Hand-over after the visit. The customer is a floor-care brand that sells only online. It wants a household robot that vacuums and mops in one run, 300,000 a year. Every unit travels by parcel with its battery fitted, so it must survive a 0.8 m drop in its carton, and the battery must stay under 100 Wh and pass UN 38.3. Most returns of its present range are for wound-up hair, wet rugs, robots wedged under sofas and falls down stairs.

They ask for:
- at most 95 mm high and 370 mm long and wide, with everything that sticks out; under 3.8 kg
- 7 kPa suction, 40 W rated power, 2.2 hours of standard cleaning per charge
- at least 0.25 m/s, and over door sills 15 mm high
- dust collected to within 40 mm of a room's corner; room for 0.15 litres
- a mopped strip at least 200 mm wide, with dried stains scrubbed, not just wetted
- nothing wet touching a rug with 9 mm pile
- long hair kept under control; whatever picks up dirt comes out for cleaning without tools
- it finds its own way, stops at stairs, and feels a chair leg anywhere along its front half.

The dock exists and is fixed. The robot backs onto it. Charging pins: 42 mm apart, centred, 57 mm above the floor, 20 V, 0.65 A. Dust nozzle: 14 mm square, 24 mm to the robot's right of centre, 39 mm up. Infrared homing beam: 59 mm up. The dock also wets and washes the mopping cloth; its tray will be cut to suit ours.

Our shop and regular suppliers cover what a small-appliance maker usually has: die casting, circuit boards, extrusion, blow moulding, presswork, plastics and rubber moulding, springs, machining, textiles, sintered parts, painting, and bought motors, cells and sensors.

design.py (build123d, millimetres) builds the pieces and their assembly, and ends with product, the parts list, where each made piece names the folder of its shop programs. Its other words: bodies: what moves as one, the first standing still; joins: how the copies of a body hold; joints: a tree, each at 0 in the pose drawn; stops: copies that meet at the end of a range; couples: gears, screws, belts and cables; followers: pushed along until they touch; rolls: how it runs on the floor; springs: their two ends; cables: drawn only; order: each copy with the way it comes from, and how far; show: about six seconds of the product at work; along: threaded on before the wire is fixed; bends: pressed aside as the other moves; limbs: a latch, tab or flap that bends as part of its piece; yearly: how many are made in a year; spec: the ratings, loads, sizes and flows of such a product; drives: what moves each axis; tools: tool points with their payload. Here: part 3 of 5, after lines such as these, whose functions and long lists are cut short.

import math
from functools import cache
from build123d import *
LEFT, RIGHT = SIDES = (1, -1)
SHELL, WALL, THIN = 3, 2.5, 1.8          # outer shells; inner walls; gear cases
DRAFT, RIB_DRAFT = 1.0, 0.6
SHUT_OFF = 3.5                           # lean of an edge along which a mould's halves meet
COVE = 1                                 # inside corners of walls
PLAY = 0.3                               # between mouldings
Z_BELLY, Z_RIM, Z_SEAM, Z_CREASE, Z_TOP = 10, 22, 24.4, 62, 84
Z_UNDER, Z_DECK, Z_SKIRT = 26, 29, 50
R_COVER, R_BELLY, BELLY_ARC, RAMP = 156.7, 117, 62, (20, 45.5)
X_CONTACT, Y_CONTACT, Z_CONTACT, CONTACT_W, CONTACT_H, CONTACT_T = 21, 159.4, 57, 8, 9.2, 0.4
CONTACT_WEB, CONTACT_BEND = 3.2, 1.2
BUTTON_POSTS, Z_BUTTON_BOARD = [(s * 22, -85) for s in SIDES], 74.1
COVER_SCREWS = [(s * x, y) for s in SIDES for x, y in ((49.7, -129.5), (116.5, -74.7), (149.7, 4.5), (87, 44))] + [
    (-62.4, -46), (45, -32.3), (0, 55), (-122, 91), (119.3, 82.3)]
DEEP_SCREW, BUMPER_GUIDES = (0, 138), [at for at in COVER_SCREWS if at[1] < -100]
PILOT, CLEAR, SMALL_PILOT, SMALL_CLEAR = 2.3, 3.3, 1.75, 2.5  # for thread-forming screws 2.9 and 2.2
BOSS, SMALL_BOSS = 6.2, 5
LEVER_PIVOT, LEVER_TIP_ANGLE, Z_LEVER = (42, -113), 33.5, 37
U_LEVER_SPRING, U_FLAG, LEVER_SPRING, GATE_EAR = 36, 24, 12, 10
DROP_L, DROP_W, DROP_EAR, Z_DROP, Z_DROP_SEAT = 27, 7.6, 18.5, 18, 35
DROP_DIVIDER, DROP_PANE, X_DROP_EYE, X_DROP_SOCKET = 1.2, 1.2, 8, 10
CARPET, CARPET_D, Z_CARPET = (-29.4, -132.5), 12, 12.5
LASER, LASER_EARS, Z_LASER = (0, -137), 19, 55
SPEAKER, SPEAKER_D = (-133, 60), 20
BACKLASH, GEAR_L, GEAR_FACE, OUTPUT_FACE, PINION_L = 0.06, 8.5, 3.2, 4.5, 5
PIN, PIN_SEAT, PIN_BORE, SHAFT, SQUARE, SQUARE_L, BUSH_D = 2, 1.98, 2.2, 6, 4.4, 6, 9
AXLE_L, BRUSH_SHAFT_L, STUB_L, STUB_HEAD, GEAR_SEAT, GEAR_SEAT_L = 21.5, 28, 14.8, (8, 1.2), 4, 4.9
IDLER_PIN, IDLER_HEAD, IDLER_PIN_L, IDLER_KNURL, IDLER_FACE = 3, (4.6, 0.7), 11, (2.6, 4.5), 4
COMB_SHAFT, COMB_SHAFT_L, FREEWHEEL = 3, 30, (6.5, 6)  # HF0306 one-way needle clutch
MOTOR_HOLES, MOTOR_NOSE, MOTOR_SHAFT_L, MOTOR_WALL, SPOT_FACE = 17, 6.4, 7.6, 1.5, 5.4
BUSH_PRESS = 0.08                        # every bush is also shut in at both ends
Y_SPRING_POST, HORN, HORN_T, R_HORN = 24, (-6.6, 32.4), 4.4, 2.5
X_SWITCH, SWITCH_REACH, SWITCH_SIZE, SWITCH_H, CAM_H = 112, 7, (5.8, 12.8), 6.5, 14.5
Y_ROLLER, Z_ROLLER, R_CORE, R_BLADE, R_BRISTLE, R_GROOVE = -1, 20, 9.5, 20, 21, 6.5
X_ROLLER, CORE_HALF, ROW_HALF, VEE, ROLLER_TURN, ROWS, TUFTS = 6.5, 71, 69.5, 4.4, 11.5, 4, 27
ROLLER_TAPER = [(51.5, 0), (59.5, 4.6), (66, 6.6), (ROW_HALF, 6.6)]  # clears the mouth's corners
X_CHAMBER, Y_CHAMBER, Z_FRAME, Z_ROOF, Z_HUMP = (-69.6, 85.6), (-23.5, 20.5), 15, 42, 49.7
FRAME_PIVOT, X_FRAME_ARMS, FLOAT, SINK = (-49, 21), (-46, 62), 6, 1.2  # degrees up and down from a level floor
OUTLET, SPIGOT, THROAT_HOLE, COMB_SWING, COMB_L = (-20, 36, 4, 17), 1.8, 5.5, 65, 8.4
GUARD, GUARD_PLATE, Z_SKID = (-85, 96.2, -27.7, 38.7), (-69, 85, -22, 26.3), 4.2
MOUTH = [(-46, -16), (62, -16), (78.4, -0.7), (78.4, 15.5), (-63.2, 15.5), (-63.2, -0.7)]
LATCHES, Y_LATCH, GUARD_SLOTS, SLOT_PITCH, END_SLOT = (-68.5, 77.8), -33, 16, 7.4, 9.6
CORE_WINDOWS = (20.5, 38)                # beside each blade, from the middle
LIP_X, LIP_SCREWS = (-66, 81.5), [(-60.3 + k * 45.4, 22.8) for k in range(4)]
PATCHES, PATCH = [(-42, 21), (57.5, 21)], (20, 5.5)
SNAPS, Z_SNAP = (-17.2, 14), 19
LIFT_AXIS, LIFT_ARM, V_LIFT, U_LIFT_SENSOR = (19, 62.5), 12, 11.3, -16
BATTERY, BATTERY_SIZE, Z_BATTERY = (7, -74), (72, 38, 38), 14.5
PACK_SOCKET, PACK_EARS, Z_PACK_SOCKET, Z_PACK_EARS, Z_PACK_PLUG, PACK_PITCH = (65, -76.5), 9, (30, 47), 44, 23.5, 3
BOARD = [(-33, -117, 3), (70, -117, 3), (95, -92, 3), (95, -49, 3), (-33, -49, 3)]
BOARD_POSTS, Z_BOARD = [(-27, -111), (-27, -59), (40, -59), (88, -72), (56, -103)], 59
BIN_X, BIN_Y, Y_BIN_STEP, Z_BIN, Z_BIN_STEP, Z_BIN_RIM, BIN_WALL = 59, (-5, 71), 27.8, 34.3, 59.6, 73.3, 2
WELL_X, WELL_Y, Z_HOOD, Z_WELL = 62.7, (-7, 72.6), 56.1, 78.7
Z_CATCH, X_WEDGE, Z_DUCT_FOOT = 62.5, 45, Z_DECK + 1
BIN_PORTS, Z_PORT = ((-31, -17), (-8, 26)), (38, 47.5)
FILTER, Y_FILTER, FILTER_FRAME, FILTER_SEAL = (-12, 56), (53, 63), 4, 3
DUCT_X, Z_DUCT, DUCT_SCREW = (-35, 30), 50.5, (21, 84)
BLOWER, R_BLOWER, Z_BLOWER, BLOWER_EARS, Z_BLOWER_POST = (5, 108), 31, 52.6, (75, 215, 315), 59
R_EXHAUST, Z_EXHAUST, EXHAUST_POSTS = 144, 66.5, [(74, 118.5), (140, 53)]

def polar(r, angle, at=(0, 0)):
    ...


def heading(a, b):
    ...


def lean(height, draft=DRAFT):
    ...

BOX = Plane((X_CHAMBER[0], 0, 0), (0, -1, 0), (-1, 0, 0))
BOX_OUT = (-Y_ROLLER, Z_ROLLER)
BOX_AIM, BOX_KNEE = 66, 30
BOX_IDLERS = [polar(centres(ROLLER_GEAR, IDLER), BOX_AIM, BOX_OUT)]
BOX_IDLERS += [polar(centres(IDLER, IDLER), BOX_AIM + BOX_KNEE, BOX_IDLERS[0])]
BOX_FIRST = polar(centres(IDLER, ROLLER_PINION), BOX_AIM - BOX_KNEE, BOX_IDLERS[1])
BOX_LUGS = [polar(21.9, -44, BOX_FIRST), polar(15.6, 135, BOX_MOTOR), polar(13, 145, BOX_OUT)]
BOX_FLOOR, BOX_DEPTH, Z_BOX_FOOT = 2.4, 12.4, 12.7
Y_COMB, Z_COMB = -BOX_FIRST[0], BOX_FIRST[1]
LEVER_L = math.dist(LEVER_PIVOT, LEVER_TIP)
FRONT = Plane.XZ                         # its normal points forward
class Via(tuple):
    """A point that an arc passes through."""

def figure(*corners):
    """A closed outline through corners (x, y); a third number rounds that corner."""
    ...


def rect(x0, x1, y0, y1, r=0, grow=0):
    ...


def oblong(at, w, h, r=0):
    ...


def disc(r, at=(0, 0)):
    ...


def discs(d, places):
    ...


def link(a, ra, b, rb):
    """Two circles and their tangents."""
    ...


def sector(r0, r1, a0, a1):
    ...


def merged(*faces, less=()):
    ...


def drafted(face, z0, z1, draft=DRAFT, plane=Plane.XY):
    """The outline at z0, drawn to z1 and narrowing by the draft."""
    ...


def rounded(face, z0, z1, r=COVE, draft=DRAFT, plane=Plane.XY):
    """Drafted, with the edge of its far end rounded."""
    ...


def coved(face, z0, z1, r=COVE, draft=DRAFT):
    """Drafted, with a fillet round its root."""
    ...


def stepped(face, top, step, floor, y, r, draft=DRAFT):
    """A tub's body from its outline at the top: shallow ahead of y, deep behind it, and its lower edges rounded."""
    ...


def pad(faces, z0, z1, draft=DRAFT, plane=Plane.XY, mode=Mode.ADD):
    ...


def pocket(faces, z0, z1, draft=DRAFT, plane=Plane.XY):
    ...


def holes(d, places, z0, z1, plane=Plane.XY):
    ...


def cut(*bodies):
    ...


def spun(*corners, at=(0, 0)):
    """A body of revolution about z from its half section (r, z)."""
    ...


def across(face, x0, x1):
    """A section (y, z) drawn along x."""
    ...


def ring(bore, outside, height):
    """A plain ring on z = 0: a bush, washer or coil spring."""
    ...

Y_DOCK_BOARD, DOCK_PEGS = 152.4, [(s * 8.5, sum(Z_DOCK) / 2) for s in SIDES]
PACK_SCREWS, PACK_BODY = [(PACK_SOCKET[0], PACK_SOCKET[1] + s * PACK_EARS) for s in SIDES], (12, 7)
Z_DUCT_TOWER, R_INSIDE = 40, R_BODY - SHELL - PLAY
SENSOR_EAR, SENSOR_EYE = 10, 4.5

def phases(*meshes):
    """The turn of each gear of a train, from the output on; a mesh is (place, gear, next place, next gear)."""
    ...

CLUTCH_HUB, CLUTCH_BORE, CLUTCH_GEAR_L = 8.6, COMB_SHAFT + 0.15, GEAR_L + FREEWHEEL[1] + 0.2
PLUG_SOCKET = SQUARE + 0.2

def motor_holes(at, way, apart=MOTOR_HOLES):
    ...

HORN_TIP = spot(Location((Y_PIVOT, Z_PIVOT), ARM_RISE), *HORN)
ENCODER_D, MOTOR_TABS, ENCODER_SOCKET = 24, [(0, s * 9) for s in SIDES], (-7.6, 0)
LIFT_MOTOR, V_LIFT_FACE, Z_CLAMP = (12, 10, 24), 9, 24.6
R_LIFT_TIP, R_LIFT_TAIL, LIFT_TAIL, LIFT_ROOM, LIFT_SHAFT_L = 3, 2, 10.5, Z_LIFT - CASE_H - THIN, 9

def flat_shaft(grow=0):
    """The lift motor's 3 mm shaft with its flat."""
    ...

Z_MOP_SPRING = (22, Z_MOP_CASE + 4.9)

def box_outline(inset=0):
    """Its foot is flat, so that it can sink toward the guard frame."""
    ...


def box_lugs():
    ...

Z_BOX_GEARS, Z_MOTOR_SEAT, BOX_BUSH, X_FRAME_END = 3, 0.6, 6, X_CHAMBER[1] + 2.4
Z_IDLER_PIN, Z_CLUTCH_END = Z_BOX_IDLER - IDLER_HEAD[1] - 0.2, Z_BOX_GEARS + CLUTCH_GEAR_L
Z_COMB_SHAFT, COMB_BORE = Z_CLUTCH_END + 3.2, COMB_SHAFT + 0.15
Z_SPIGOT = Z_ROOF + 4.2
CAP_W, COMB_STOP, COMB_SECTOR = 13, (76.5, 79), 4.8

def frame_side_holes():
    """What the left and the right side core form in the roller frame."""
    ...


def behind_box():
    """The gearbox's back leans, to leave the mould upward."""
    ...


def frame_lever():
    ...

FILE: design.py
def make_roller_frame():
    (x0, x1), (y0, y1), top = X_CHAMBER, Y_CHAMBER, Z_HUMP
    outside = figure((y0 - 2, Z_FRAME), (y0 - 1.5, 42.2, 3), (-13.7, top + 2, 3), (-6.2, top + 2, 3), (-0.2, Z_ROOF + 2, COVE), (y1 + 1.5, Z_ROOF + 2, 3), (y1 + 2, Z_FRAME))
    inside = figure((y0, Z_FRAME), (y0 + 0.5, 41.3, 1.5), (-13, top, 1.5), (-7, top, 1.5), (-1, Z_ROOF, 1.5), (y1 - 0.5, Z_ROOF, 1.5), (y1, Z_FRAME))
    tunnel = across(inside, x0 - 1, x1 + 1) & drafted(rect(x0, x1, -30, 30), Z_FRAME, 55, RIB_DRAFT)
    ends = [e for e in tunnel.edges() if abs(e.center().X - X_ROLLER) > CORE_HALF and e.center().Z > Z_FRAME + 1]
    with BuildPart() as frame:
        pad(merged(box_outline(), *box_lugs()), 0, BOX_DEPTH, DRAFT, BOX)
        cut(behind_box())
        add(across(outside, x0 - BOX_FLOOR, X_FRAME_END))
        fillet(frame.edges(Select.NEW).filter_by_position(Axis.X, x0 - 1, x0).filter_by_position(Axis.Z, Z_ROLLER, 60), 0.8)
        pad(rect(*OUTLET, 3 + SPIGOT, SPIGOT), Z_ROOF + 2, Z_SPIGOT, 0)
        add([across(frame_lever(), x - 3, x + 3) & drafted(rect(x - 2, x + 2, -60, y0 - 1), Z_FRAME, 26, RIB_DRAFT) for x in X_FRAME_ARMS])
        cut(rounded(box_outline(1.6), BOX_DEPTH, BOX_FLOOR, 0.8, DRAFT, BOX))
        pad(disc(BUSH_D / 2 + 1.8, BOX_OUT), BOX_FLOOR, 0.9 + BOX_BUSH - 0.2, DRAFT, BOX)
        pad(disc(3.2, BOX_FIRST), BOX_FLOOR, Z_BOX_GEARS - 0.2, 0, BOX)
        cut(tunnel.fillet(COVE, ends))
        stops = [rect(y, y + s * 2.2, Z_COMB, top + 0.5) for s, y in ((1, Y_COMB + 3), (-1, Y_COMB - 3))]
        add([across(f, COMB_STOP[0] - 0.3, COMB_STOP[1] + 0.1) & across(outside, 0, 90) for f in stops])
        pocket(rect(*OUTLET, 3), Z_ROOF - 1, Z_SPIGOT)
        cut(across(figure((Y_ROLLER - CAP_W / 2 - 0.17, Z_FRAME), (Y_ROLLER + CAP_W / 2 + 0.17, Z_FRAME), (Y_ROLLER + CAP_W / 2 + 0.1, Z_ROLLER),
                          Via((Y_ROLLER, Z_ROLLER + CAP_W / 2 + 0.1)), (Y_ROLLER - CAP_W / 2 - 0.1, Z_ROLLER)), x1 - 1, 90))
        cut(*frame_side_holes()[0], *frame_side_holes()[1])
    return frame.part


def make_roller_gear_cover():
    pin_end, top, cup = Z_IDLER_PIN + IDLER_HEAD[1] + IDLER_PIN_L, BOX_DEPTH + THIN, CLUTCH_HUB / 2 + 0.5
    with BuildPart() as cover:
        pad(merged(box_outline(), *box_lugs()), BOX_DEPTH, top, 0)
        pad(discs(6, BOX_IDLERS), BOX_DEPTH, Z_BOX_GEARS + GEAR_L + 0.2, 0)
        pad(disc(2.2, BOX_OUT), BOX_DEPTH, BOX_DEPTH - 0.3, 0)
        pad(discs(6.4, BOX_IDLERS), top, pin_end + 1.2)
        pad(disc(cup + 1.6, BOX_FIRST), top, Z_CLUTCH_END + THIN)
        pad(disc(3.2, BOX_FIRST), Z_CLUTCH_END + THIN, Z_COMB_SHAFT + 1.4)
        pocket(disc(cup, BOX_FIRST), BOX_DEPTH, Z_CLUTCH_END + 0.2)
        holes(IDLER_KNURL[0] - 0.02, BOX_IDLERS, pin_end - IDLER_KNURL[1], pin_end + 0.2)
        pocket(discs(IDLER_PIN, BOX_IDLERS), pin_end - IDLER_KNURL[1], Z_BOX_GEARS + GEAR_L, -RIB_DRAFT)
        holes(COMB_BORE, [BOX_FIRST], 0, Z_COMB_SHAFT + 0.2)
        holes(SMALL_CLEAR, BOX_LUGS, BOX_DEPTH, top)
    return cover.part


def make_pivot_cap():
    with BuildPart() as cap:
        extrude(link((0, 0), 3.2, (0, 10), 3.2), -2)
        holes(CLEAR, [(0, 0)], -2, 0)
    return cap.part


# In reverse the one-way clutch turns the comb's shaft, which swings the comb down through an O-ring (7 N mm); the ring slips only for those
# few seconds. Running forward the clutch runs free, and a torsion spring (1 to 3.6 N mm) parks the comb.
COMB_X, COMB_PITCH = (X_CHAMBER[0] + 0.6, X_CHAMBER[1] - 0.6), 4
COMB_PARK = 90 - BOX_AIM - COMB_SWING    # from straight down; it parks forward
X_COMB_SHAFT, DRAG_SEAT, COMB_FINGER = X_CHAMBER[0] - Z_COMB_SHAFT + COMB_SHAFT_L, (COMB_SHAFT + 1.7, 1.8), (4.6, 6.2)


def comb_bores():
    """The drive end's, with the drag ring's seat, and the idle end's."""
    return [across(disc(COMB_SHAFT / 2 + 0.04), COMB_X[0] - 1, X_COMB_SHAFT + 0.1) + across(disc(DRAG_SEAT[0] / 2), COMB_X[0] - 1, COMB_X[0] + DRAG_SEAT[1]),
            across(disc(PIN_SEAT / 2), COMB_X[1] - 7, COMB_X[1] + 1)]


def make_comb():
    """Along x, with its teeth toward -z; they dip into the bristles and wipe the blades. The finger takes the spring's leg."""
    count = int(2 * ROLLER_TAPER[0][0] / COMB_PITCH) + 1
    places = [X_ROLLER + (k - (count - 1) / 2) * COMB_PITCH for k in range(count)]
    edge = [c for x in places for c in ((x - 1.1, -2), (x - 0.5, -COMB_L), (x + 0.5, -COMB_L), (x + 1.1, -2))]
    (near, far), end = COMB_FINGER, COMB_X[1] - 1
    finger = [(COMB_STOP[0] - 5, -2), (COMB_STOP[0] - 2, -far), (end, -far), (end, -near), (COMB_STOP[1], -near), (COMB_STOP[1], -2)]
    ends = [-90 + a - COMB_PARK for a in (-90, 90 - COMB_SWING)]
    with BuildPart() as comb:
        pad(figure((COMB_X[0], 2), (COMB_X[0], -2), *edge, *finger, (COMB_X[1], -2), (COMB_X[1], 2)), -1, 1, 0, FRONT)
        add([across(disc(3.3), COMB_X[0], X_COMB_SHAFT + 1.6), across(disc(2.6), COMB_STOP[0] - 0.5, COMB_X[1])])
        add(across(sector(2, COMB_SECTOR, *ends), *COMB_STOP))
        cut(*comb_bores())
    return comb.part


def vee(half_width, reach=ROW_HALF):
    """A row on the roller from outside: its point is toward -y."""
    path = [(-reach, VEE), (0, -VEE), (reach, VEE)]
    return figure(*[(x, y - half_width) for x, y in path], *[(x, y + half_width) for x, y in path[::-1]])


def on_vee(x):
    return VEE * (2 * abs(x) / ROW_HALF - 1)


def about_x(*corners):
    return Rot(0, 90, 0) * spun(*corners)


def sweep_of(r):
    """What a row of that radius sweeps."""
    half = [(r - less, x) for x, less in ROLLER_TAPER]
    return about_x((0, -ROW_HALF), *[(a, -x) for a, x in half[::-1]], *half, (0, ROW_HALF))


BLADE_T, TUFT_HOLE, TUFT_DEPTH, TUFT_PRESS, DRILL_POINT = 1.2, 1.6, 3.5, 0.04, 118
CORE_BORE, CORE_FLATS, PLUG_PRESS = 10.8, 10, 0.06
BLADES, BRISTLES = ([Rot(360 * (k + offset) / ROWS, 0, 0) for k in range(ROWS)] for offset in (0, 0.5))
TUFT_PLACES = [(x, on_vee(x)) for x in ((k - (TUFTS - 1) / 2) * 5.1 for k in range(TUFTS))]


def tuft_face(y):
    """Where a tuft leaves the core, under its axis."""
    return -math.sqrt(R_CORE ** 2 - y * y)


@cache
def groove():
    """A blade's groove, and the windows beside it."""
    windows = [oblong((s * x, on_vee(x) - 2), 2, 1) for s in SIDES for x in CORE_WINDOWS]
    return [(drafted(f, -4, -R_CORE - 1, -RIB_DRAFT) - across(disc(R_GROOVE), -80, 80)).solid() for f in [vee(BLADE_T / 2 + 0.01), *windows]]


def core_key(press=0):
    """The core's bore; its two flats take the torque from the plug."""
    return (disc((CORE_BORE + press) / 2) & oblong((0, 0), 2 * CORE_BORE, CORE_FLATS + press)).face()


def core_bore(side):
    return drafted(core_key(), side * CORE_HALF, side * 1.2, RIB_DRAFT, Plane.YZ)


@cache
def core_blank():
    with BuildPart() as core:
        add(across(disc(R_CORE), -CORE_HALF, CORE_HALF))
        cut(core_bore(1), core_bore(-1), *[at * body for at in BLADES for body in groove()])
    return core.part


def make_roller_core():
    r = TUFT_HOLE / 2
    hole = spun((0, -TUFT_DEPTH - 2), (r, -TUFT_DEPTH - 2), (r, 0), (0, r / math.tan(math.radians(DRILL_POINT / 2))))
    with BuildPart() as core:
        add(core_blank())
        cut(*[at * Pos(x, y, tuft_face(y) + TUFT_DEPTH) * hole for at in BRISTLES for x, y in TUFT_PLACES])
    return core.part


def make_blade():
    with BuildPart() as blade:
        pad(vee(BLADE_T / 2), -3, -R_BLADE - 1, 0)
        cut(across(disc(R_GROOVE), -80, 80))
        add(sweep_of(R_BLADE), mode=Mode.INTERSECT)
    return blade.part


def make_bristles():
    """A row of stapled nylon tufts, which spread until they touch."""
    reach = lambda x: R_BRISTLE - next((l0 + (l1 - l0) * max(x - x0, 0) / (x1 - x0) for (x0, l0), (x1, l1) in zip(ROLLER_TAPER, ROLLER_TAPER[1:]) if x <= x1), ROLLER_TAPER[-1][1])
    tufts = []
    for x, y in TUFT_PLACES:
        end = -math.sqrt(reach(abs(x) + 2.7) ** 2 - (abs(y) + 2.1) ** 2)
        root = min(tuft_face(max(abs(y) - TUFT_HOLE / 2, 0)), 0) - 0.1
        tufts.append(drafted(disc((TUFT_HOLE + TUFT_PRESS) / 2, (x, y)), tuft_face(y) + TUFT_DEPTH, root, 0))
        tufts.append(Solid.make_loft([(Pos(x, y, z) * oblong((0, 0), w, h)).outer_wire() for z, w, h in ((root, 3, 2), (end, 5.6, 4.2))], ruled=True))
    with BuildPart() as row:
        add(tufts)
    return row.part


PLUG_FLANGE = 1.5


def make_roller_plug():
    """An end cap of the core, from its outer face on z = 0."""
    with BuildPart() as plug:
        pad(disc(R_CORE), 0, PLUG_FLANGE, 0)
        pad(core_key(PLUG_PRESS), PLUG_FLANGE, 9, RIB_DRAFT)
        cut(rounded(oblong((0, 0), PLUG_SOCKET, PLUG_SOCKET, 0.5), 0, SQUARE_L + 0.6, 0.45, 0))
    return plug.part


X_CAP = X_ROLLER + CORE_HALF + PLUG_FLANGE + 0.4


def make_bearing_cap():
    """About z, which points to the robot's left; -y is down."""
    r = CAP_W / 2
    outline = lambda low: figure((-r, low, 1), (r, low, 1), (r, 0), Via((0, r)), (-r, 0))
    with BuildPart() as cap:
        pad(outline(-r), 0, X_FRAME_END - X_CAP, RIB_DRAFT)
        pad(rect(-r + 1.5, r - 1.5, -r - 3.5, -r + 1), 0, 3, 0)
        holes(BUSH_D - BUSH_PRESS, [(0, 0)], 0, BOX_BUSH)
        holes(SHAFT + 0.5, [(0, 0)], 0, X_FRAME_END - X_CAP)
        holes(STUB_HEAD[0] + 0.6, [(0, 0)], BOX_BUSH + 1, X_FRAME_END - X_CAP)
    return cap.part


def make_felt_ring():
    return ring(SHAFT, 12, 3)


THROAT_WALL, Z_THROAT = 1.2, Z_HOOD + WALL
THROAT_FOLDS = [(SPIGOT - 0.15, Z_ROOF + 2), (SPIGOT - 0.15, Z_SPIGOT + 0.2), (4, 49), (0.1, 53.2), (4.1, 57.4), (4.1, Z_THROAT + 1.2)]  # inside: beyond the outlet, height


def bellows(grow=0):
    return Solid.make_loft([(Pos(0, 0, z) * rect(*OUTLET, 3 + out + grow, out + grow)).outer_wire() for out, z in THROAT_FOLDS], ruled=True)


def make_throat():
    """A bellows: its cuff is stretched over the frame's spigot, and the bin seals on its flange. In rubber of 40 Shore, 5 N fold it through the whole float."""
    with BuildPart() as throat:
        add(bellows(THROAT_WALL))
        pad(rect(*OUTLET, 10.4, 7.4), Z_THROAT, Z_THROAT + 1.2, 0)
        cut(bellows())
    return throat.part


# ---------------------------------------------------------------- brush guard
Z_LIP_SEAT, Y_GUARD_EDGE = 7.7, GUARD_PLATE[2] - 0.9
Z_GUARD_STOP = Z_BELLY + 2 + lean(Y_GUARD_EDGE - FRAME_PIVOT[0], SINK)  # the plate's front flange lands on the guard frame


GUARD_ENDS, Z_HOOK_ROOT, HOOK_W = ((GUARD_PLATE[0] + 0.05, -1), (GUARD_PLATE[1] - 0.05, 1)), Z_LIP_SEAT + 2, 4.6
SEAL_RIB = (Y_CHAMBER[1] - 0.3, Y_CHAMBER[1] + 1.7)  # it shuts the suction chamber under the roller frame's rear wall


def lip_recess():
    return drafted(rect(LIP_X[0] - 0.15, LIP_X[1] + 0.15, 12, 60), Z_LIP_SEAT, Z_SKID, -SHUT_OFF)


def hook_slots():
    """The gaps in the guard plate's end walls in which its hooks stand."""
    return [drafted(rect(x - s * 3.3, x + s * 30, y - 3, y + 3), Z_HOOK_ROOT, 50, -SHUT_OFF) for x, s in GUARD_ENDS for y in SNAPS]


def make_guard_plate():
    x0, x1, y0, y1 = GUARD_PLATE
    section = figure((y0, Z_FRAME), (y0 + 0.1, 8), (y0 + 3.6, Z_SKID), (y1 - 1.5, Z_SKID), (y1 - 0.1, Z_LIP_SEAT), (y1, Z_FRAME))
    root, sides = Z_HOOK_ROOT, GUARD_ENDS
    # The hooks have a ramp on both faces: a pull of about 20 N takes the plate off.
    hook = lambda x, s: figure((x - s * 0.03, root), (x - s * 1.25, root), (x - s * 1.05, Z_SNAP + 2.5), (x + s * 0.2, Z_SNAP + 2.5), (x + s * 1.05, Z_SNAP + 0.9),
                               (x + s * 1.05, Z_SNAP + 0.55), (x + s * 0.06, Z_SNAP - 0.45))
    with BuildPart() as plate:
        add(across(section, x0 - 1, x1 + 1))
        pad(rect(x0, x1, y0 - 5, y1 + 5), Z_FRAME, 0, DRAFT, mode=Mode.INTERSECT)
        pad(rect(x0, x1, y0 - 2.8, y0 + 1), Z_GUARD_STOP, Z_FRAME, 0)
        cut(rounded(rect(x0 + 2, x1 - 2, y0 + 2, y1 - 2, 1.5), Z_FRAME, Z_LIP_SEAT + 2), rounded(rect(x0 + 2, x1 - 2, y0 + 4.5, 10, 1.5), Z_FRAME, Z_SKID + 2))
        pad(discs(SMALL_BOSS, LIP_SCREWS), Z_LIP_SEAT + 2, Z_FRAME)
        pad(rect(x0 + 1, x1 - 1, *SEAL_RIB), Z_LIP_SEAT + 2, Z_FRAME, RIB_DRAFT)
        cut(Pos(X_ROLLER, Y_ROLLER, Z_ROLLER) * sweep_of(R_BRISTLE + PLAY))
        pocket(figure(*MOUTH), Z_SKID, Z_FRAME, -DRAFT)
        cut(lip_recess())
        pocket([oblong((x, Y_ROLLER), 6, CAP_W + 0.6) for x, _ in sides], Z_ROLLER - CAP_W / 2, Z_FRAME, 0)
        cut(*hook_slots())
        add([drafted(hook(x, s), -y - 3, -y + 3, 0, FRONT) & drafted(oblong((x, y), 8, HOOK_W), root, Z_SNAP + 4, SHUT_OFF) for x, s in sides for y in SNAPS])
        holes(SMALL_PILOT, LIP_SCREWS, Z_LIP_SEAT, Z_FRAME - 1.1)
    return plate.part


LIP_T = 1.2
LIP_SECTION = [(19.2, Z_LIP_SEAT - LIP_T), (19.2, Z_LIP_SEAT - LIP_T - 0.7), (20.6, Z_LIP_SEAT - LIP_T - 0.7), (20.6, Z_LIP_SEAT), (16.6, Z_LIP_SEAT),
               (11.3, 0.7), (12.3, 0), (17.2, Z_LIP_SEAT - LIP_T)]


def make_guard_lip():
    with BuildPart() as lip:
        add(across(figure(*LIP_SECTION), *LIP_X))
    return lip.part


Z_BAR, Z_BAR_SEAT = 4, 5.6


def make_lip_bar():
    with BuildPart() as bar:
        pad(rect(*LIP_X, 17.3, GUARD_PLATE[3]), Z_LIP_SEAT - LIP_T + 0.1, Z_BAR, 0)
        pad(rect(*LIP_X, 20.8, GUARD_PLATE[3]), Z_LIP_SEAT - LIP_T, Z_LIP_SEAT, 0)
        pocket(rect(*LIP_X, 19.1, 20.8), Z_LIP_SEAT - LIP_T - 0.7, Z_LIP_SEAT, 0)
        pocket([oblong(at, PATCH[0] + 0.4, PATCH[1] + 0.4) for at in PATCHES], Z_BAR, Z_BAR + 0.7, 0)
        holes(4.6, LIP_SCREWS, Z_BAR, Z_BAR_SEAT)
        cut(*[spun((0, Z_BAR), (3.2, Z_BAR), (2.2, Z_BAR + 0.6), (0, Z_BAR + 0.6), at=at) for at in LIP_SCREWS])
        holes(SMALL_CLEAR, LIP_SCREWS, Z_BAR, Z_LIP_SEAT)
    return bar.part


def make_lint_patch():
    with BuildPart() as patch:
        extrude(oblong((0, 0), *PATCH, 0.5), 1)
    return patch.part


def ramp_z(y):
    return Z_BELLY + (y - RAMP[0]) * (Z_RIM - Z_BELLY) / (RAMP[1] - RAMP[0])


TONGUE_FOOT = [(y, ramp_z(y) + 3.4) for y in (GUARD[3], GUARD[3] + 2.8)]  # the underside of the guard frame's tongues


def make_guard_frame():
    x0, x1, y0, y1 = GUARD
    top, high, middle = Z_BELLY + 2, 24, sum(GUARD_PLATE[:2]) / 2
    bars = [k * SLOT_PITCH for k in range(GUARD_SLOTS // 2 + 1)]
    bars += [bars[-1] + k * END_SLOT for k in (1, 2)]
    section = figure((y0, Z_BELLY), (RAMP[0], Z_BELLY, 25), (y1, ramp_z(y1)), (y1, ramp_z(y1) + 2.2), (RAMP[0] - 0.45, top, 23), (y0, top))
    spring = figure((y0, top), (y0 + 1.25, top), (y0 + 1.05, high, 1.5), (Y_LATCH + 1, high, 1.5), (Y_LATCH + 0.8, 11), (Y_LATCH + 2.05, 11),
                    (Y_LATCH + 2.2, high - 1.2), (y0 - 0.15, high - 1.2))
    barb = figure((Y_LATCH + 1.5, 17.15), (Y_LATCH - 1.25, 17.15), (Y_LATCH - 1.25, 18), (Y_LATCH + 1.5, 22.3))
    tongue = figure((y1 - 2.2, ramp_z(y1)), (y1, ramp_z(y1) + 1), *TONGUE_FOOT, (TONGUE_FOOT[1][0], 24.9),
                    (y1 - 0.6, 24.9), (y1 - 0.6, Z_UNDER - 0.2), (y1 - 2, Z_UNDER - 0.2))
    narrowed = lambda f, x, half: across(f, x - half, x + half) & drafted(rect(x - half, x + half, -60, 60), Z_BELLY, 27, SHUT_OFF)
    with BuildPart() as guard:
        add(across(section, x0, x1))
        pad(rect(*GUARD, 1.3), 9, 25, 0, mode=Mode.INTERSECT)
        pocket(rect(GUARD_PLATE[0] - PLAY, GUARD_PLATE[1] + PLAY, Y_GUARD_EDGE, GUARD_PLATE[3] + 1.6), 9, 25, 0)
        pocket(rect(x0 - 1, GUARD_PLATE[0], Y_ROLLER - 6, Y_ROLLER + 5), top - 0.4, top, 0)  # the gearbox sinks in here
        pocket([rect(middle + s * (a + 0.5), middle + s * (b - 0.5), y0 + 1.9, y0 + 3.6) for s in SIDES for a, b in zip(bars, bars[1:])], 9, top, 0)
        add([narrowed(spring, x, 7.8) for x in LATCHES] + [narrowed(barb, x + s * 6.3, 1.5) for x in LATCHES for s in SIDES] + [narrowed(tongue, x, 5.6) for x in (-45, 55)])
        pad([rect(x - 4.7, x + 4.7, Y_LATCH - 3.6, Y_LATCH + 2, 0.8) for x in LATCHES], 11, 12.8, 0)
    return guard.part


# ---------------------------------------------------------------- bin and air path
def bin_plan(grow=0):
    return rect(-BIN_X, BIN_X, *BIN_Y, 4 + grow, grow)

def bin_body(inset, r):
    """The tub or its room: shallow over the roller's hood, and deep behind it."""
    return stepped(bin_plan(-inset), Z_BIN_RIM, Z_BIN_STEP + inset, Z_BIN + inset, Y_BIN_STEP - 0.6 + inset, r)


def ports(y0, y1):
    """The emptying port and the air outlet, widening from y0 to y1."""
    return [drafted(rect(*span, *Z_PORT, 2), -y0, -y1, -DRAFT, FRONT) for span in BIN_PORTS]


X_PARTITION, Y_FILTER_SEAT = FILTER[0] - 2.6, Y_FILTER[1] + 0.62 * FILTER_SEAL


def make_bin():
    """The filter's seal bears on two ribs and a sill; ribs, partition and filter end level with the rim, under the lid's gasket."""
    floor = Z_BIN + BIN_WALL
    partition = rect(X_PARTITION, FILTER[0] - 0.1, Y_FILTER[0] - 2.4, BIN_Y[1] + 2)
    guides = [rect(*span, y, y + s * 2.1) for span in ((FILTER[0] - 1, FILTER[0] + FILTER_FRAME), (FILTER[1] - FILTER_FRAME, BIN_X - 1.2))
              for s, y in ((-1, Y_FILTER[0] - 0.03), (1, Y_FILTER_SEAT))]
    with BuildPart() as tub:
        add(bin_body(0, 2 * COVE))
        pad(bin_plan(1.2), Z_BIN_RIM - 2, Z_BIN_RIM, 0)
        pad([oblong((s * BIN_X, HANDLE[1]), 2.4, 12) for s in SIDES], Z_BIN_RIM - 2, Z_CATCH, RIB_DRAFT)
        cut(bin_body(BIN_WALL, COVE))
        add(coved(partition, floor, Z_BIN_RIM, COVE, RIB_DRAFT) & drafted(bin_plan(-1), Z_BIN_RIM, Z_BIN))
        pad(guides, floor - 0.5, Z_BIN_RIM, RIB_DRAFT)
        pad(rect(*FILTER, Y_FILTER_SEAT, Y_FILTER_SEAT + 1.6), floor - 0.5, floor + FILTER_FRAME - 1, RIB_DRAFT)
        pocket(rect(*OUTLET, 3), Z_BIN_STEP, Z_BIN_STEP + BIN_WALL)
        cut(*ports(BIN_Y[1] - 3, BIN_Y[1] + 1))
    return tub.part


def make_filter_seal():
    """Foam, stuck to the sides and foot of the filter's clean face."""
    (x0, x1), high, w = FILTER, Z_BIN_RIM - Z_BIN - BIN_WALL, FILTER_FRAME
    with BuildPart() as seal:
        extrude(figure((x0, 0, COVE), (x1, 0, COVE), (x1, high), (x1 - w, high), (x1 - w, w), (x0 + w, w), (x0 + w, high), (x0, high)), FILTER_SEAL)
    return seal.part


INLET_FLAP, INLET_FLAP_T, Y_FLAP_ROOT, FLAP_SWING = (OUTLET[0] - 1.5, OUTLET[1] + 1.5, -1, OUTLET[3] + 1.5), 0.6, 2.5, 40


def make_inlet_flap():
    """Glued along its front edge; the air lifts it, and it falls shut on the inlet when the blower stops."""
    with BuildPart() as flap:
        extrude(rect(*INLET_FLAP, 2), INLET_FLAP_T)
    return flap.part


Z_BIN_LID, HANDLE = Z_BIN_RIM + 1.4, (48, 33, 2.3)  # half its span, its pivot's y, and height over the lid
Z_HANDLE = Z_BIN_LID + BIN_WALL + HANDLE[2]


def handle_bores(d):
    return [across(disc(d / 2, (HANDLE[1], Z_HANDLE)), s * (HANDLE[0] - 6), s * (HANDLE[0] + 5)) for s in SIDES]


def barb_windows():
    """The room of the steel that forms the top of the lid's barbs."""
    rising = lambda face, draft: drafted(face, Z_CATCH - 0.05, Z_BIN_LID + BIN_WALL, -draft)
    return [rising(rect(s * (BIN_X + 0.3), s * (BIN_X + 3), HANDLE[1] - 4, HANDLE[1] + 4), SHUT_OFF) & rising(rect(0, s * (BIN_X + 1.45), *BIN_Y), RIB_DRAFT) for s in SIDES]


def make_bin_lid():
    top, edge, y = Z_BIN_LID + BIN_WALL, BIN_X + 1.5, HANDLE[1]
    barb = lambda s: figure((s * (edge + 0.5), Z_CATCH - 0.05), (s * (edge - 1.05), Z_CATCH - 0.05), (s * (edge - 1.05), Z_CATCH - 0.7), (s * (edge + 0.5), Z_CATCH - 2.9))
    with BuildPart() as lid:
        pad(merged(bin_plan(1.2), rect(-edge - 1.4, edge + 1.4, y - 8, y + 8)), Z_BIN_LID, top, 0)
        pad([rect(s * edge, s * (edge + 1.4), y - 8, y + 8) for s in SIDES], Z_BIN_LID, Z_CATCH - 3, RIB_DRAFT)
        pad([rect(s * (edge - 0.2), s * (edge + 0.5), y - 5.3, y + 5.3) for s in SIDES], Z_BIN_LID, Z_CATCH - 0.1, RIB_DRAFT)
        add([drafted(barb(s), -y - 3.6, -y + 3.6, 0, FRONT) for s in SIDES])
        cut(*barb_windows())
        pad([rect(-40, 40, v, v + 1.4) for v in (BIN_Y[0] + BIN_WALL + 0.2,)] + [rect(-52, -20, BIN_Y[1] - BIN_WALL - 1.6, BIN_Y[1] - BIN_WALL - 0.2)], Z_BIN_LID, Z_BIN_RIM - 2)
        front = Y_FILTER[0]  # this rib draws the filter's top back on its seal
        add(across(figure((front - 1.8, Z_BIN_LID), (front - 1.7, Z_BIN_RIM - 3.5), (front - 0.8, Z_BIN_RIM - 3.5), (front - 0.03, Z_BIN_RIM - 1.5), (front, Z_BIN_LID)), 0, 44)
            & drafted(rect(0, 44, front - 3, front + 1), Z_BIN_LID, Z_BIN_RIM - 4))
        pad([oblong((s * (HANDLE[0] + 2.3), y), 4, 5) for s in SIDES], top, Z_HANDLE + 2.2)
        cut(*handle_bores(PIN_SEAT))
    return lid.part


def make_bin_handle():
    half, y, high = HANDLE
    low = Z_HANDLE - high
    side = figure((2, low), (y - 4, low), (y + high, low, high - 0.1), (y + high, Z_HANDLE + 2.2), (y - 3, Z_HANDLE + 2.2), (y - 6, low + 3), (2, low + 3))
    with BuildPart() as handle:
        add(across(side, -half, half))
        pad(merged(rect(-half, half, 2, y + 20, 6), less=[rect(-half + 4.2, half - 4.2, 9, y + 30, 3)]), low, low + 5, mode=Mode.INTERSECT)
        cut(*handle_bores(PIN_BORE))
    return handle.part


def make_lid_gasket():
    """It covers the rim, and the clean side of the filter."""
    dirty = merged(bin_plan(-BIN_WALL + 0.05), less=[rect(X_PARTITION, BIN_X, Y_FILTER[1] - FILTER_FRAME, BIN_Y[1])])
    with BuildPart() as gasket:
        extrude(merged(bin_plan(1.1), less=[dirty]), 2)
    return gasket.part


BIN_BACK = Location((0, BIN_Y[1] - lean(Z_BIN_RIM), 0), (-90 - DRAFT, 0, 0)) * Rot(0, 0, 180)  # on the bin's rear wall: -x across, y up
FLAP = (-BIN_PORTS[0][1] - 0.8, -BIN_PORTS[0][0] + 0.8, Z_PORT[0] - 0.7, Z_PORT[1] + 3)


def make_port_gasket():
    with BuildPart() as gasket:
        extrude(rect(-DUCT_X[1], -DUCT_X[0] + 0.2, Z_BIN - 0.3, Z_PORT[1] + 6.4, 1), 2)
        pocket([rect(*FLAP, 0.5, 0.2), rect(-BIN_PORTS[1][1], -BIN_PORTS[1][0], *Z_PORT, 2)], 0, 2, 0)
    return gasket.part


def make_emptying_flap():
    with BuildPart() as flap:
        extrude(rect(*FLAP, 0.5), 1)
    return flap.part


Y_DUCT = BIN_Y[1] - lean(Z_BIN_RIM - Z_DECK) + 1.4
BLOWER_SCREWS, R_INLET = [polar(R_BLOWER + 6.5, a, BLOWER) for a in BLOWER_EARS], 13


def duct_mouths():
    flap = rect(-FLAP[1], -FLAP[0], FLAP[2], Z_PORT[1] + 0.5, 1, 0.2)
    return [drafted(f, -Y_DUCT - 4.2, -Y_DUCT + 1, -DRAFT, FRONT) for f in (flap, rect(*BIN_PORTS[1], *Z_PORT, 2))]


X_DUCT_SPLIT = BIN_PORTS[0][1] + 1.6


def duct_body():
    (x0, x1), split, end = DUCT_X, X_DUCT_SPLIT, lambda x: math.sqrt((R_INSIDE - PLAY) ** 2 - x * x)
    outline = figure((x0, Y_DUCT), (x1, Y_DUCT), (x1, 119.5), (x1 + 4, 119.5), (x1 + 4, 122), (x1, 122), (x1, end(x1)), (x1 - 2.5, end(x1)), (x1 - 2.5, 150, COVE),
                     (split + 2.2, 150, COVE), (split + 2.2, end(split)), (x0, end(x0)))
    return drafted(outline, Z_DECK, Z_DUCT)


def make_inlet_duct():
    """Bin to blower, and beside it the way from the emptying flap to the rear port."""
    (x0, x1), split = DUCT_X, X_DUCT_SPLIT
    bulkhead = figure((Y_DUCT + lean(Z_DUCT - 1 - Z_DECK), Z_DUCT - 1), (Y_DUCT + 6, Z_DUCT - 1), (Y_DUCT + 6, Z_DUCT), (Y_DUCT + 3.2, Z_DUCT, COVE),
                      (Y_DUCT + 2.7, Z_WELL), (Y_DUCT + lean(Z_WELL - Z_DECK), Z_WELL))
    outer = BLOWER_SCREWS[-1]  # this post stands on a hollow column beside the wall
    with BuildPart() as duct:
        add(duct_body())
        pad(link(outer, BOSS / 2 + 1.5, (x1 - 2, outer[1]), BOSS / 2 + 1.5), Z_DUCT_FOOT, Z_DUCT)
        pocket(disc(2, outer), Z_DUCT_FOOT, Z_DUCT - 2)
        add(across(bulkhead, x0, x1) & drafted(rect(x0, x1, 60, 90), Z_DECK, Z_WELL))
        add([coved(f, Z_DUCT, Z_BLOWER_POST) for f in discs(BOSS, BLOWER_SCREWS)])
        cut(*[rounded(f, Z_DECK, Z_DUCT - 2) for f in (rect(x0 + 2, split + 0.3, Y_DUCT + 2.2, 170, 1.5), rect(split + 2.3, x1 - 2, Y_DUCT + 2.2, 148, 1.5))])
        add([coved(f, Z_DUCT - 2, Z_DUCT_TOWER) for f in discs(BOSS, [DEEP_SCREW, DUCT_SCREW])])
        pocket(discs(PILOT + 0.1, [DEEP_SCREW, DUCT_SCREW]), Z_DUCT_TOWER, Z_DUCT - 2, RIB_DRAFT)
        pocket(discs(PILOT + 0.1, BLOWER_SCREWS), Z_BLOWER_POST, Z_DUCT, RIB_DRAFT)
        holes(2 * R_INLET, [BLOWER], Z_DUCT - 2, Z_DUCT)
        cut(*duct_mouths())
        pocket(rect(x0 - 1, x1 + 5, Y_DUCT - 1, 170), Z_DECK, Z_DUCT_FOOT, 0)
    return duct.part


def make_duct_gasket():
    """It seals the duct to the deck, and lines its floor."""
    (x0, x1), step = DUCT_X, BIN_PORTS[0][1] + 3.8
    with BuildPart() as gasket:
        extrude(figure((x0, Y_DUCT), (x1, Y_DUCT), (x1, 150), (step, 150), (step, 157), (x0, 154)), 1.5)
        holes(11, [DEEP_SCREW, DUCT_SCREW], 0, 1.5)
    return gasket.part


def make_blower_seal():
    return ring(2 * R_INLET + 1, 2 * R_INLET + 15, 3)


def make_exhaust_duct():
    """A roof and a wall that lead the blower's air along the shell to the left vents."""
    start, bend, end, outer = DUCT_X[1] + 4.6, 60, 24, R_INSIDE - 1.9
    path = lambda t: [(start, 119.5 + t), (58, 129.5 + t), polar(R_EXHAUST + t, bend)]
    arc = lambda r, a, b: [Via(polar(r, (a + b) / 2)), polar(r, b)]
    mouth, *wall = path(2.2)
    channel = figure(polar(-5, heading(mouth, wall[0]), mouth), *wall, *arc(R_EXHAUST + 2.2, bend, end + 0.9), polar(200, end + 0.9), (mouth[0], 200))
    channel = channel.fillet_2d(2 * COVE, [channel.vertices().sort_by(Axis.Y)[0]])
    roof = figure(*path(0), *arc(R_EXHAUST, bend, end), polar(outer - 1, end), *arc(outer - 1, end, 62), polar(outer - 2.8, 62), *arc(outer - 2.8, 62, 77))
    with BuildPart() as duct:
        pad(roof, Z_EXHAUST, Z_DECK + 0.1, RIB_DRAFT)
        cut(rounded(channel, Z_DECK, Z_EXHAUST, COVE, RIB_DRAFT))
        pad(sector(outer - 2, outer, end, end + 0.9), Z_EXHAUST, Z_DECK + 0.1, RIB_DRAFT)
        pad(merged(roof, *[link(at, 3.8, to, 4.4) for at, to in zip(EXHAUST_POSTS, (polar(149, 58), polar(150, 26)))]), Z_EXHAUST, Z_EXHAUST + 2, 0)
        pocket(disc(BOSS / 2 + 1.2, COVER_SCREWS[-1]), Z_DECK, 34.5)
        holes(CLEAR, EXHAUST_POSTS, Z_EXHAUST, Z_EXHAUST + 2)
    return duct.part


def make_battery_pad():
    with BuildPart() as foam:
        extrude(oblong((0, 0), 60, 28, 2), 2)
    return foam.part


# ---------------------------------------------------------------- small fittings and boards
def make_bumper_lever():
    top = Z_LEVER + WALL
    with BuildPart() as lever:
        pad(merged(link((0, 0), 5, (LEVER_L, 0), 3), oblong((U_LEVER_SPRING, 0), 7, 12, 1)), Z_LEVER, top, 0)
        pad(disc(5), Z_LEVER, Z_DECK + 0.1)
        pad(oblong((U_LEVER_SPRING, 0), 5.4, 2), Z_LEVER, Z_DECK + 0.8, RIB_DRAFT)
        pad(oblong((U_FLAG, 0), 1.4, 3), Z_LEVER, Z_DECK + 2.5, RIB_DRAFT)
        pocket(disc(2.95), top, Z_DECK, -RIB_DRAFT)
    return lever.part


def drop_cell(side):
    return rect(side * 0.8, side * (DROP_L / 2 - 1.2), -DROP_W / 2 + 1.2, DROP_W / 2 - 1.2, 0.5)


def make_drop_holder():
    """Two black tubes, for the emitter and the receiver; the wall between them runs on between the panes, so light returns only from the floor."""
    top = Z_DROP_SEAT + 1.5
    with BuildPart() as holder:
        pad(oblong((0, 0), DROP_L + 0.2, DROP_W + 0.2, 1.6), top, Z_DROP, RIB_DRAFT)
        pad(link((DROP_L / 2 - 1, 0), 3, (DROP_EAR, 0), 3), Z_DROP_SEAT, top, 0)
        pocket([drop_cell(s) for s in SIDES], top, Z_DROP, RIB_DRAFT)
        pocket([rect(s * DROP_DIVIDER / 2, s * DROP_L, -DROP_W, DROP_W) for s in SIDES], Z_DROP, Z_DROP + DROP_PANE, 0)
        holes(SMALL_CLEAR, [(DROP_EAR, 0)], Z_DROP_SEAT, top)
    return holder.part


def make_drop_window():
    """A pane with a spigot, which closes one tube."""
    x0, x1, half = DROP_DIVIDER / 2 + 0.05, DROP_L / 2 - 0.1, DROP_W / 2 - 0.1
    with BuildPart() as window:
        pad(figure((x0, -half), (x1, -half, 1.4), (x1, half, 1.4), (x0, half)), Z_DROP, Z_DROP + DROP_PANE, 0)
        pad(rect(1.05, DROP_L / 2 - 1.45, -DROP_W / 2 + 1.45, DROP_W / 2 - 1.45, 0.5), Z_DROP + DROP_PANE, Z_DROP + DROP_PANE + 0.8, 0)
    return window.part


def channel(leg, tabs=False):
    """Its face lies on z = 0 and its legs point up; their tabs may be folded in."""
    half, t = CONTACT_H / 2, CONTACT_T
    end = [(half, leg, 2 * t), (half - 3, leg), (half - 3, leg - t), (half - t, leg - t, t)] if tabs else [(half, leg), (half - t, leg)]
    side = [(half, 0, CONTACT_BEND + t), *end, (half - t, t, CONTACT_BEND)]
    return across(figure(*side, *[(-c[0], *c[1:]) for c in side[::-1]]), -CONTACT_W / 2, CONTACT_W / 2)


def make_contact():
    with BuildPart() as contact:
        add(channel(CONTACT_WEB + 2 * CONTACT_T, tabs=True))
    return contact.part


def bare_board(outline, thickness, d, places):
    with BuildPart() as board:
        extrude(figure(*outline), thickness)
        holes(d, places, 0, thickness)
    return board.part


def box_corners(x0, x1, y0, y1, r=1):
    return [(x0, y0, r), (x1, y0, r), (x1, y1, r), (x0, y1, r)]


BUTTON_SOCKET, DOCK_SOCKET, SOCKET_H = (26, -95), (2, -2), 4.3
BUTTON_BOARD, DROP_BOARD, DOCK_BOARD = box_corners(-27, 27, -101, -69, 2), box_corners(-DROP_L / 2, DROP_EAR + 3.3, -3.8, 3.8), box_corners(-11, 11, -5.5, 5.5)


def make_main_board():
    return bare_board(BOARD, 1.6, 2.4, BOARD_POSTS)


def make_button_board():
    return bare_board(BUTTON_BOARD, 1.6, 2.4, BUTTON_POSTS)


def make_drop_board():
    return bare_board(DROP_BOARD, 1, 2.4, [(DROP_EAR, 0)])


def make_dock_board():
    return bare_board(DOCK_BOARD, 1, 2, [(x, 0) for x, _ in DOCK_PEGS])


# ---------------------------------------------------------------- springs
Y_WHEEL_SPRING = (HORN_TIP[0] + R_HORN + 2, Y_SPRING_POST)
WHEEL_COIL = (0.8, 8, Y_WHEEL_SPRING[1] - Y_WHEEL_SPRING[0])  # wire, outside, fitted length
MOP_COIL, LEVER_COIL = (0.6, 10, Z_MOP_SPRING[1] - Z_MOP_SPRING[0]), (0.4, 5, LEVER_SPRING)


def coil(wire, outside, length):
    return ring(outside - 2 * wire, outside, length)


def make_wheel_spring():
    return coil(*WHEEL_COIL)


def make_mop_spring():
    return coil(*MOP_COIL)


def make_lever_spring():
    return coil(*LEVER_COIL)


# The comb's torsion spring, seen along x: one leg bears on the frame's roof, the other on the comb's finger.
COMB_WIRE, R_COMB_COIL, COMB_COIL_PITCH, X_COMB_COIL, COMB_PRELOAD = 0.4, 3, 0.45, 80.8, 25
COMB_COIL_START = 105
COMB_COIL_END = COMB_PARK - 90 + heading((0, 0), (COMB_FINGER[0], 1)) - math.degrees(math.acos((R_COMB_COIL + COMB_WIRE / 2) / math.hypot(COMB_FINGER[0], 1)))
COMB_WINDING = 5 * 360 + (COMB_COIL_END - COMB_COIL_START) % 360
COMB_COIL_L = COMB_COIL_PITCH * COMB_WINDING / 360
COMB_LEGS = ((Z_HUMP - Z_COMB - polar(R_COMB_COIL + COMB_WIRE / 2, COMB_COIL_START)[1]) / polar(1, COMB_COIL_START - 90)[1], 5.5)
COMB_LEG_AT = [Plane((*polar(R_COMB_COIL, a), z), z_dir=(*polar(1, a + s * 90), 0)) for a, s, z in ((COMB_COIL_START, -1, COMB_COIL_L), (COMB_COIL_END, 1, 0))]


def make_comb_spring():
    with BuildPart() as spring:
        add(Pos(0, 0, -COMB_WIRE / 2 - 0.02) * ring(2 * R_COMB_COIL - COMB_WIRE - 0.04, 2 * R_COMB_COIL + COMB_WIRE + 0.04, COMB_COIL_L + COMB_WIRE + 0.04))
        add([Solid.make_cylinder(COMB_WIRE / 2, long, at) for at, long in zip(COMB_LEG_AT, COMB_LEGS)])
    return spring.part


# ---------------------------------------------------------------- standard parts
SCREW_HEADS = {2.2: (4.2, 1.83), 2.5: (5, 2.1), 2.9: (5.5, 2.41), 3: (5.6, 2.4)}


@cache
def make_screw(d, length):
    """Pan head with a cross recess: 2.2 and 2.9 form their thread, 2.5 and 3 are ISO 7045."""
    (head, high), forming = SCREW_HEADS[d], d in (2.2, 2.9)
    point = [(0.1 * d, -length), (d / 2, 0.8 * d - length)] if forming else [(0.38 * d, -length), (d / 2, 0.12 * d - length)]
    with BuildPart() as screw:
        add(spun((0, -length), *point, (d / 2, 0), (head / 2, 0), (head / 2, 0.5 * high), Via((0.43 * head, 0.8 * high)), (0.3 * head, high), (0, high)))
        wing = figure((-0.27 * head, high), (-0.08 * head, 0.3 * high), (0.08 * head, 0.3 * high), (0.27 * head, high))
        cut(*[drafted(wing, -0.11 * d, 0.11 * d, 0, plane) for plane in (Plane.XZ, Plane.YZ)])
    return screw.part


@cache
def make_pin(d, length, edge=0.1):
    """A dowel pin or a disc magnet."""
    with BuildPart() as pin:
        Cylinder(d / 2, length, align=(Align.CENTER, Align.CENTER, Align.MIN))
        chamfer(pin.edges().filter_by(GeomType.CIRCLE), edge * d)
    return pin.part


def make_clip():
    with BuildPart() as clip:
        extrude(merged(disc(4.5), less=[disc(2), figure((-1.67, 0), (-1.67, -2), (-2.8, -5), (2.8, -5), (1.67, -2), (1.67, 0))]), 0.7)
    return clip.part


def make_o_ring():
    with BuildPart() as seal:
        Torus(COMB_SHAFT / 2 + 0.5, 0.5)
    return seal.part


def make_grommet():
    with BuildPart() as grommet:
        add(spun((2, 0), (4, 0), (4, 2), (3, 2), (3, 4), (4, 4), (4, 6), (2, 6)))
    return grommet.part


# ---------------------------------------------------------------- bought units
WHEEL_MOTOR, ROLLER_MOTOR, FLAT_MOTOR = (24.4, 30.8), (27.7, 37.8), (33, 23)  # sizes 370, 385 and 520
TAB_L, ENCODER_GAP, TAIL = 3, 1.3, 7


@cache
def make_motor(d, length, nose=MOTOR_NOSE, shaft=PIN, apart=MOTOR_HOLES):
    """The can, with its face on z = 0 and two M2.5 holes."""
    with BuildPart() as can:
        add(spun((0, -length - ENCODER_GAP), (4, -length - ENCODER_GAP), (4, -length), (d / 2, -length, 0.5), (d / 2, 0, 1), (nose / 2, 0), (nose / 2, 1.5), (0, 1.5)))
        pad(discs(1.5, MOTOR_TABS), -length, -length - TAB_L, 0)
        holes(shaft + 0.06, [(0, 0)], -length - ENCODER_GAP, 1.5)
        holes(2.5, motor_holes((0, 0), 0, apart), -3, 0)
    return can.part


@cache
def make_rotor(length, tail=0, shaft=PIN):
    """The shaft, knurled under its pinion."""
    with BuildPart() as rotor:
        add(Pos(0, 0, -length - tail) * make_pin(shaft, length + tail + MOTOR_SHAFT_L))
        pad(disc(shaft / 2 + 0.01), MOTOR_SHAFT_L - PINION_L, MOTOR_SHAFT_L - 0.5, 0)
    return rotor.part


def make_lift_motor():
    wide, high, long = LIFT_MOTOR
    with BuildPart() as motor:
        pad(oblong((0, 0), wide, high, 0.5), 0, -9, 0)
        pad((disc(wide / 2) & oblong((0, 0), wide, high)).face(), -9, -long, 0)
        pad(disc(2), 0, 0.7, 0)
        pad([oblong((s * 4, 0), 0.5, 1.5) for s in SIDES], -long, -long - 1.5, 0)
        holes(3.06, [(0, 0)], -6, 0.7)
    return motor.part


def make_lift_shaft():
    with BuildPart() as shaft:
        pad(disc(1.5), -6, V_LIFT - V_LIFT_FACE, 0)
        pad(flat_shaft(), V_LIFT - V_LIFT_FACE, LIFT_SHAFT_L, 0)
    return shaft.part


Z_SCROLL, Z_BLOWER_CAP, BLOWER_OUTLET = 66, 76, (DUCT_X[1] + 4, 14.5)
R_IMPELLER, FAN_RPM = 27.5, 36000        # 104 m/s at the tips: 7 kPa at a pressure coefficient of 0.55


def make_blower():
    """About its axis, at its height in the robot."""
    (x, y), reach = BLOWER_OUTLET, BLOWER_OUTLET[0] - BLOWER[0]
    scroll = lambda inset, out: merged(disc(R_BLOWER - inset), rect(0, reach + out, y + inset, R_BLOWER - inset))
    ears = [polar(R_BLOWER + 6.5, a) for a in BLOWER_EARS]
    with BuildPart() as blower:
        pad(scroll(0, 0), Z_BLOWER, Z_SCROLL, 0)
        add(spun((0, Z_SCROLL), (17, Z_SCROLL), (17, Z_BLOWER_CAP, 2), (0, Z_BLOWER_CAP)))
        pad([link(at, 5, polar(R_BLOWER - 2, a), 5.5) for at, a in zip(ears, BLOWER_EARS)], Z_BLOWER_POST + 2, Z_BLOWER_POST + 4, 0)
        pocket(scroll(1.5, 1), Z_BLOWER + 1.5, Z_SCROLL - 1.5, 0)
        holes(2 * R_INLET, [(0, 0)], Z_BLOWER, Z_BLOWER + 2)
        holes(3.06, [(0, 0)], Z_SCROLL - 2, Z_BLOWER_CAP - 2)
        holes(6, ears, Z_BLOWER_POST, Z_SCROLL)
    return blower.part


def make_impeller():
    vane = figure(polar(11, 0), Via(polar(19, 26)), polar(R_IMPELLER, 42), polar(R_IMPELLER, 45), Via(polar(19, 30)), polar(11, 6))
    with BuildPart() as impeller:
        pad(disc(R_IMPELLER + 0.3), Z_SCROLL - 3.2, Z_SCROLL - 2, 0)
        pad([Rot(0, 0, 40 * k) * vane for k in range(9)] + [disc(3)], Z_SCROLL - 3.2, Z_BLOWER + 2.2, 0)
        pad(disc(1.5), Z_SCROLL - 2, Z_BLOWER_CAP - 2, 0)
    return impeller.part


def make_battery():
    """Four 18650 cells, two by two, in a shrink sleeve; its three wires leave one end."""
    long, wide, high = BATTERY_SIZE
    with BuildPart() as pack:
        add(across(rect(-wide / 2, wide / 2, 0, high, 9.4), -long / 2, long / 2))
        fillet(pack.edges().filter_by(Axis.X, reverse=True), 1.5)
    return pack.part


PACK_PLUG, PACK_PLUG_L = (9.8, 4.4), 14


def make_battery_socket():
    """It faces down, and is reached from below once the bottom cover is off."""
    ears = [(0, s * PACK_EARS) for s in SIDES]
    with BuildPart() as socket:
        pad(oblong((0, 0), *PACK_BODY, 0.5), *Z_PACK_SOCKET, 0)
        pad(link(ears[0], 2.8, ears[1], 2.8), Z_PACK_EARS, Z_PACK_EARS + 1.5, 0)
        pocket(oblong((0, 0), *PACK_PLUG, 1), Z_PACK_SOCKET[0], Z_PACK_PLUG + PACK_PLUG_L, 0)
        holes(SMALL_CLEAR, ears, Z_PACK_EARS, Z_PACK_EARS + 1.5)
    return socket.part


def make_battery_plug():
    with BuildPart() as plug:
        pad(oblong((0, 0), *[v + 0.02 for v in PACK_PLUG], 1), Z_PACK_PLUG, Z_PACK_PLUG + PACK_PLUG_L, 0)
    return plug.part


def make_filter():
    (x0, x1), (y0, y1), z0, w = FILTER, Y_FILTER, Z_BIN + BIN_WALL, FILTER_FRAME
    pleats = [(x0 + w + k * (x1 - x0 - 2 * w) / 24, (y0 + 1, y1 - 1.8)[k % 2]) for k in range(25)]
    with BuildPart() as element:
        pad(rect(x0, x1, y0, y1), z0, Z_BIN_RIM, 0)
        fillet(element.edges().filter_by(Axis.Y).group_by(Axis.Z)[0], COVE)
        pocket(rect(x0 + w, x1 - w, y0, y1), z0 + w, Z_BIN_RIM - 2, 0)
        pad(figure(*pleats, *[(x, y + 0.8) for x, y in pleats[::-1]]), z0 + w, Z_BIN_RIM - 2, 0)
    return element.part


def make_laser():
    ears = [(s * LASER_EARS, 0) for s in SIDES]
    with BuildPart() as laser:
        pad(oblong((0, 0), 30, 14, 1), 0, 12, 0)
        pad(link(ears[0], 2.8, ears[1], 2.8), 0, 1.5, 0)
        holes(SMALL_CLEAR, ears, 0, 1.5)
        holes(7, [(s * 9, 6) for s in SIDES], 6, 8, FRONT)
    return laser.part


def make_proximity_sensor():
    """It looks along +y."""
    with BuildPart() as sensor:
        pad(oblong((0, 0), 10, 6, 0.5), 0, 8, 0)
        pad(link((3, 0), 2.6, (SENSOR_EAR, 0), 2.6), 0, 1.5, 0)
        holes(SMALL_CLEAR, [(SENSOR_EAR, 0)], 0, 1.5)
        holes(3.2, [(s * 2.3, SENSOR_EYE) for s in SIDES], -2, -4, FRONT)
    return sensor.part


def make_light_gate():
    with BuildPart() as gate:
        pad(oblong((0, 0), 11, 5, 0.4), 0, 7.5, 0)
        pad(link((0, 2.8), 2.6, (0, GATE_EAR), 2.6), 0, 1.5, 0)
        pocket(oblong((0, 0), 3.4, 6), 2, 7.5, 0)
        holes(SMALL_CLEAR, [(0, GATE_EAR)], 0, 1.5)
    return gate.part


def make_drop_switch():
    with BuildPart() as switch:
        pad(oblong((0, 0), *SWITCH_SIZE), 0, SWITCH_H, 0)
        pad([oblong((0, s * 5), 0.9, 0.5) for s in SIDES], SWITCH_H, SWITCH_H + TAB_L, 0)
        pocket(oblong((0, -2), 3, 1.3), 0, 4, 0)
    return switch.part


def make_drop_plunger():
    with BuildPart() as plunger:
        pad(oblong((0, -2), 2.9, 1.2), -1.8, 3, 0)
    return plunger.part


def make_carpet_sensor():
    with BuildPart() as sensor:
        add(spun((0, 0), (4.4, 0), (4.5, 0.3), (5.2, 0.3), (5.3, 0), (CARPET_D / 2, 0, 0.3), (CARPET_D / 2, Z_UNDER - Z_CARPET), (0, Z_UNDER - Z_CARPET)))
    return sensor.part


def make_speaker():
    r = SPEAKER_D / 2
    with BuildPart() as speaker:
        add(spun((0, 0), (r, 0), (r, 4), (r - 1.2, 4), (4, 2.6), Via((2, 3.3)), (0, 3.5)))
    return speaker.part


# ---------------------------------------------------------------- places
UP, DOWN, AHEAD, ASTERN, LEFTWARD, RIGHTWARD = (0, 0, 1), (0, 0, -1), (0, -1, 0), (0, 1, 0), (1, 0, 0), (-1, 0, 0)
FLIP, Z_PINION = Rot(180, 0, 0), MOTOR_SHAFT_L - PINION_L


def on(places, z, frame=Pos()):
    """Upright on each place: a screw points down."""
    return [frame * Pos(*at, z) for at in places]


def under(places, z, frame=Pos()):
    return [at * FLIP for at in on(places, z, frame)]


def toward(origin, way, x_dir=None):
    return Plane(origin=origin, x_dir=x_dir, z_dir=way).location


def handed(side, places):
    return [(u, side * v) for u, v in places]


def train(frame, *stages):
    """Where the gears stand, from the output to the motor's face; a stage is (place, height, flipped, wheel, pinion)."""
    turns = phases(*[(a[0], a[3], b[0], b[4]) for a, b in zip(stages, stages[1:])])
    return [frame * Pos(*at, z) * Rot(0, 0, turn) * Rot(180 * flipped, 0, 0) for (at, z, flipped, *_), turn in zip(stages, turns)]
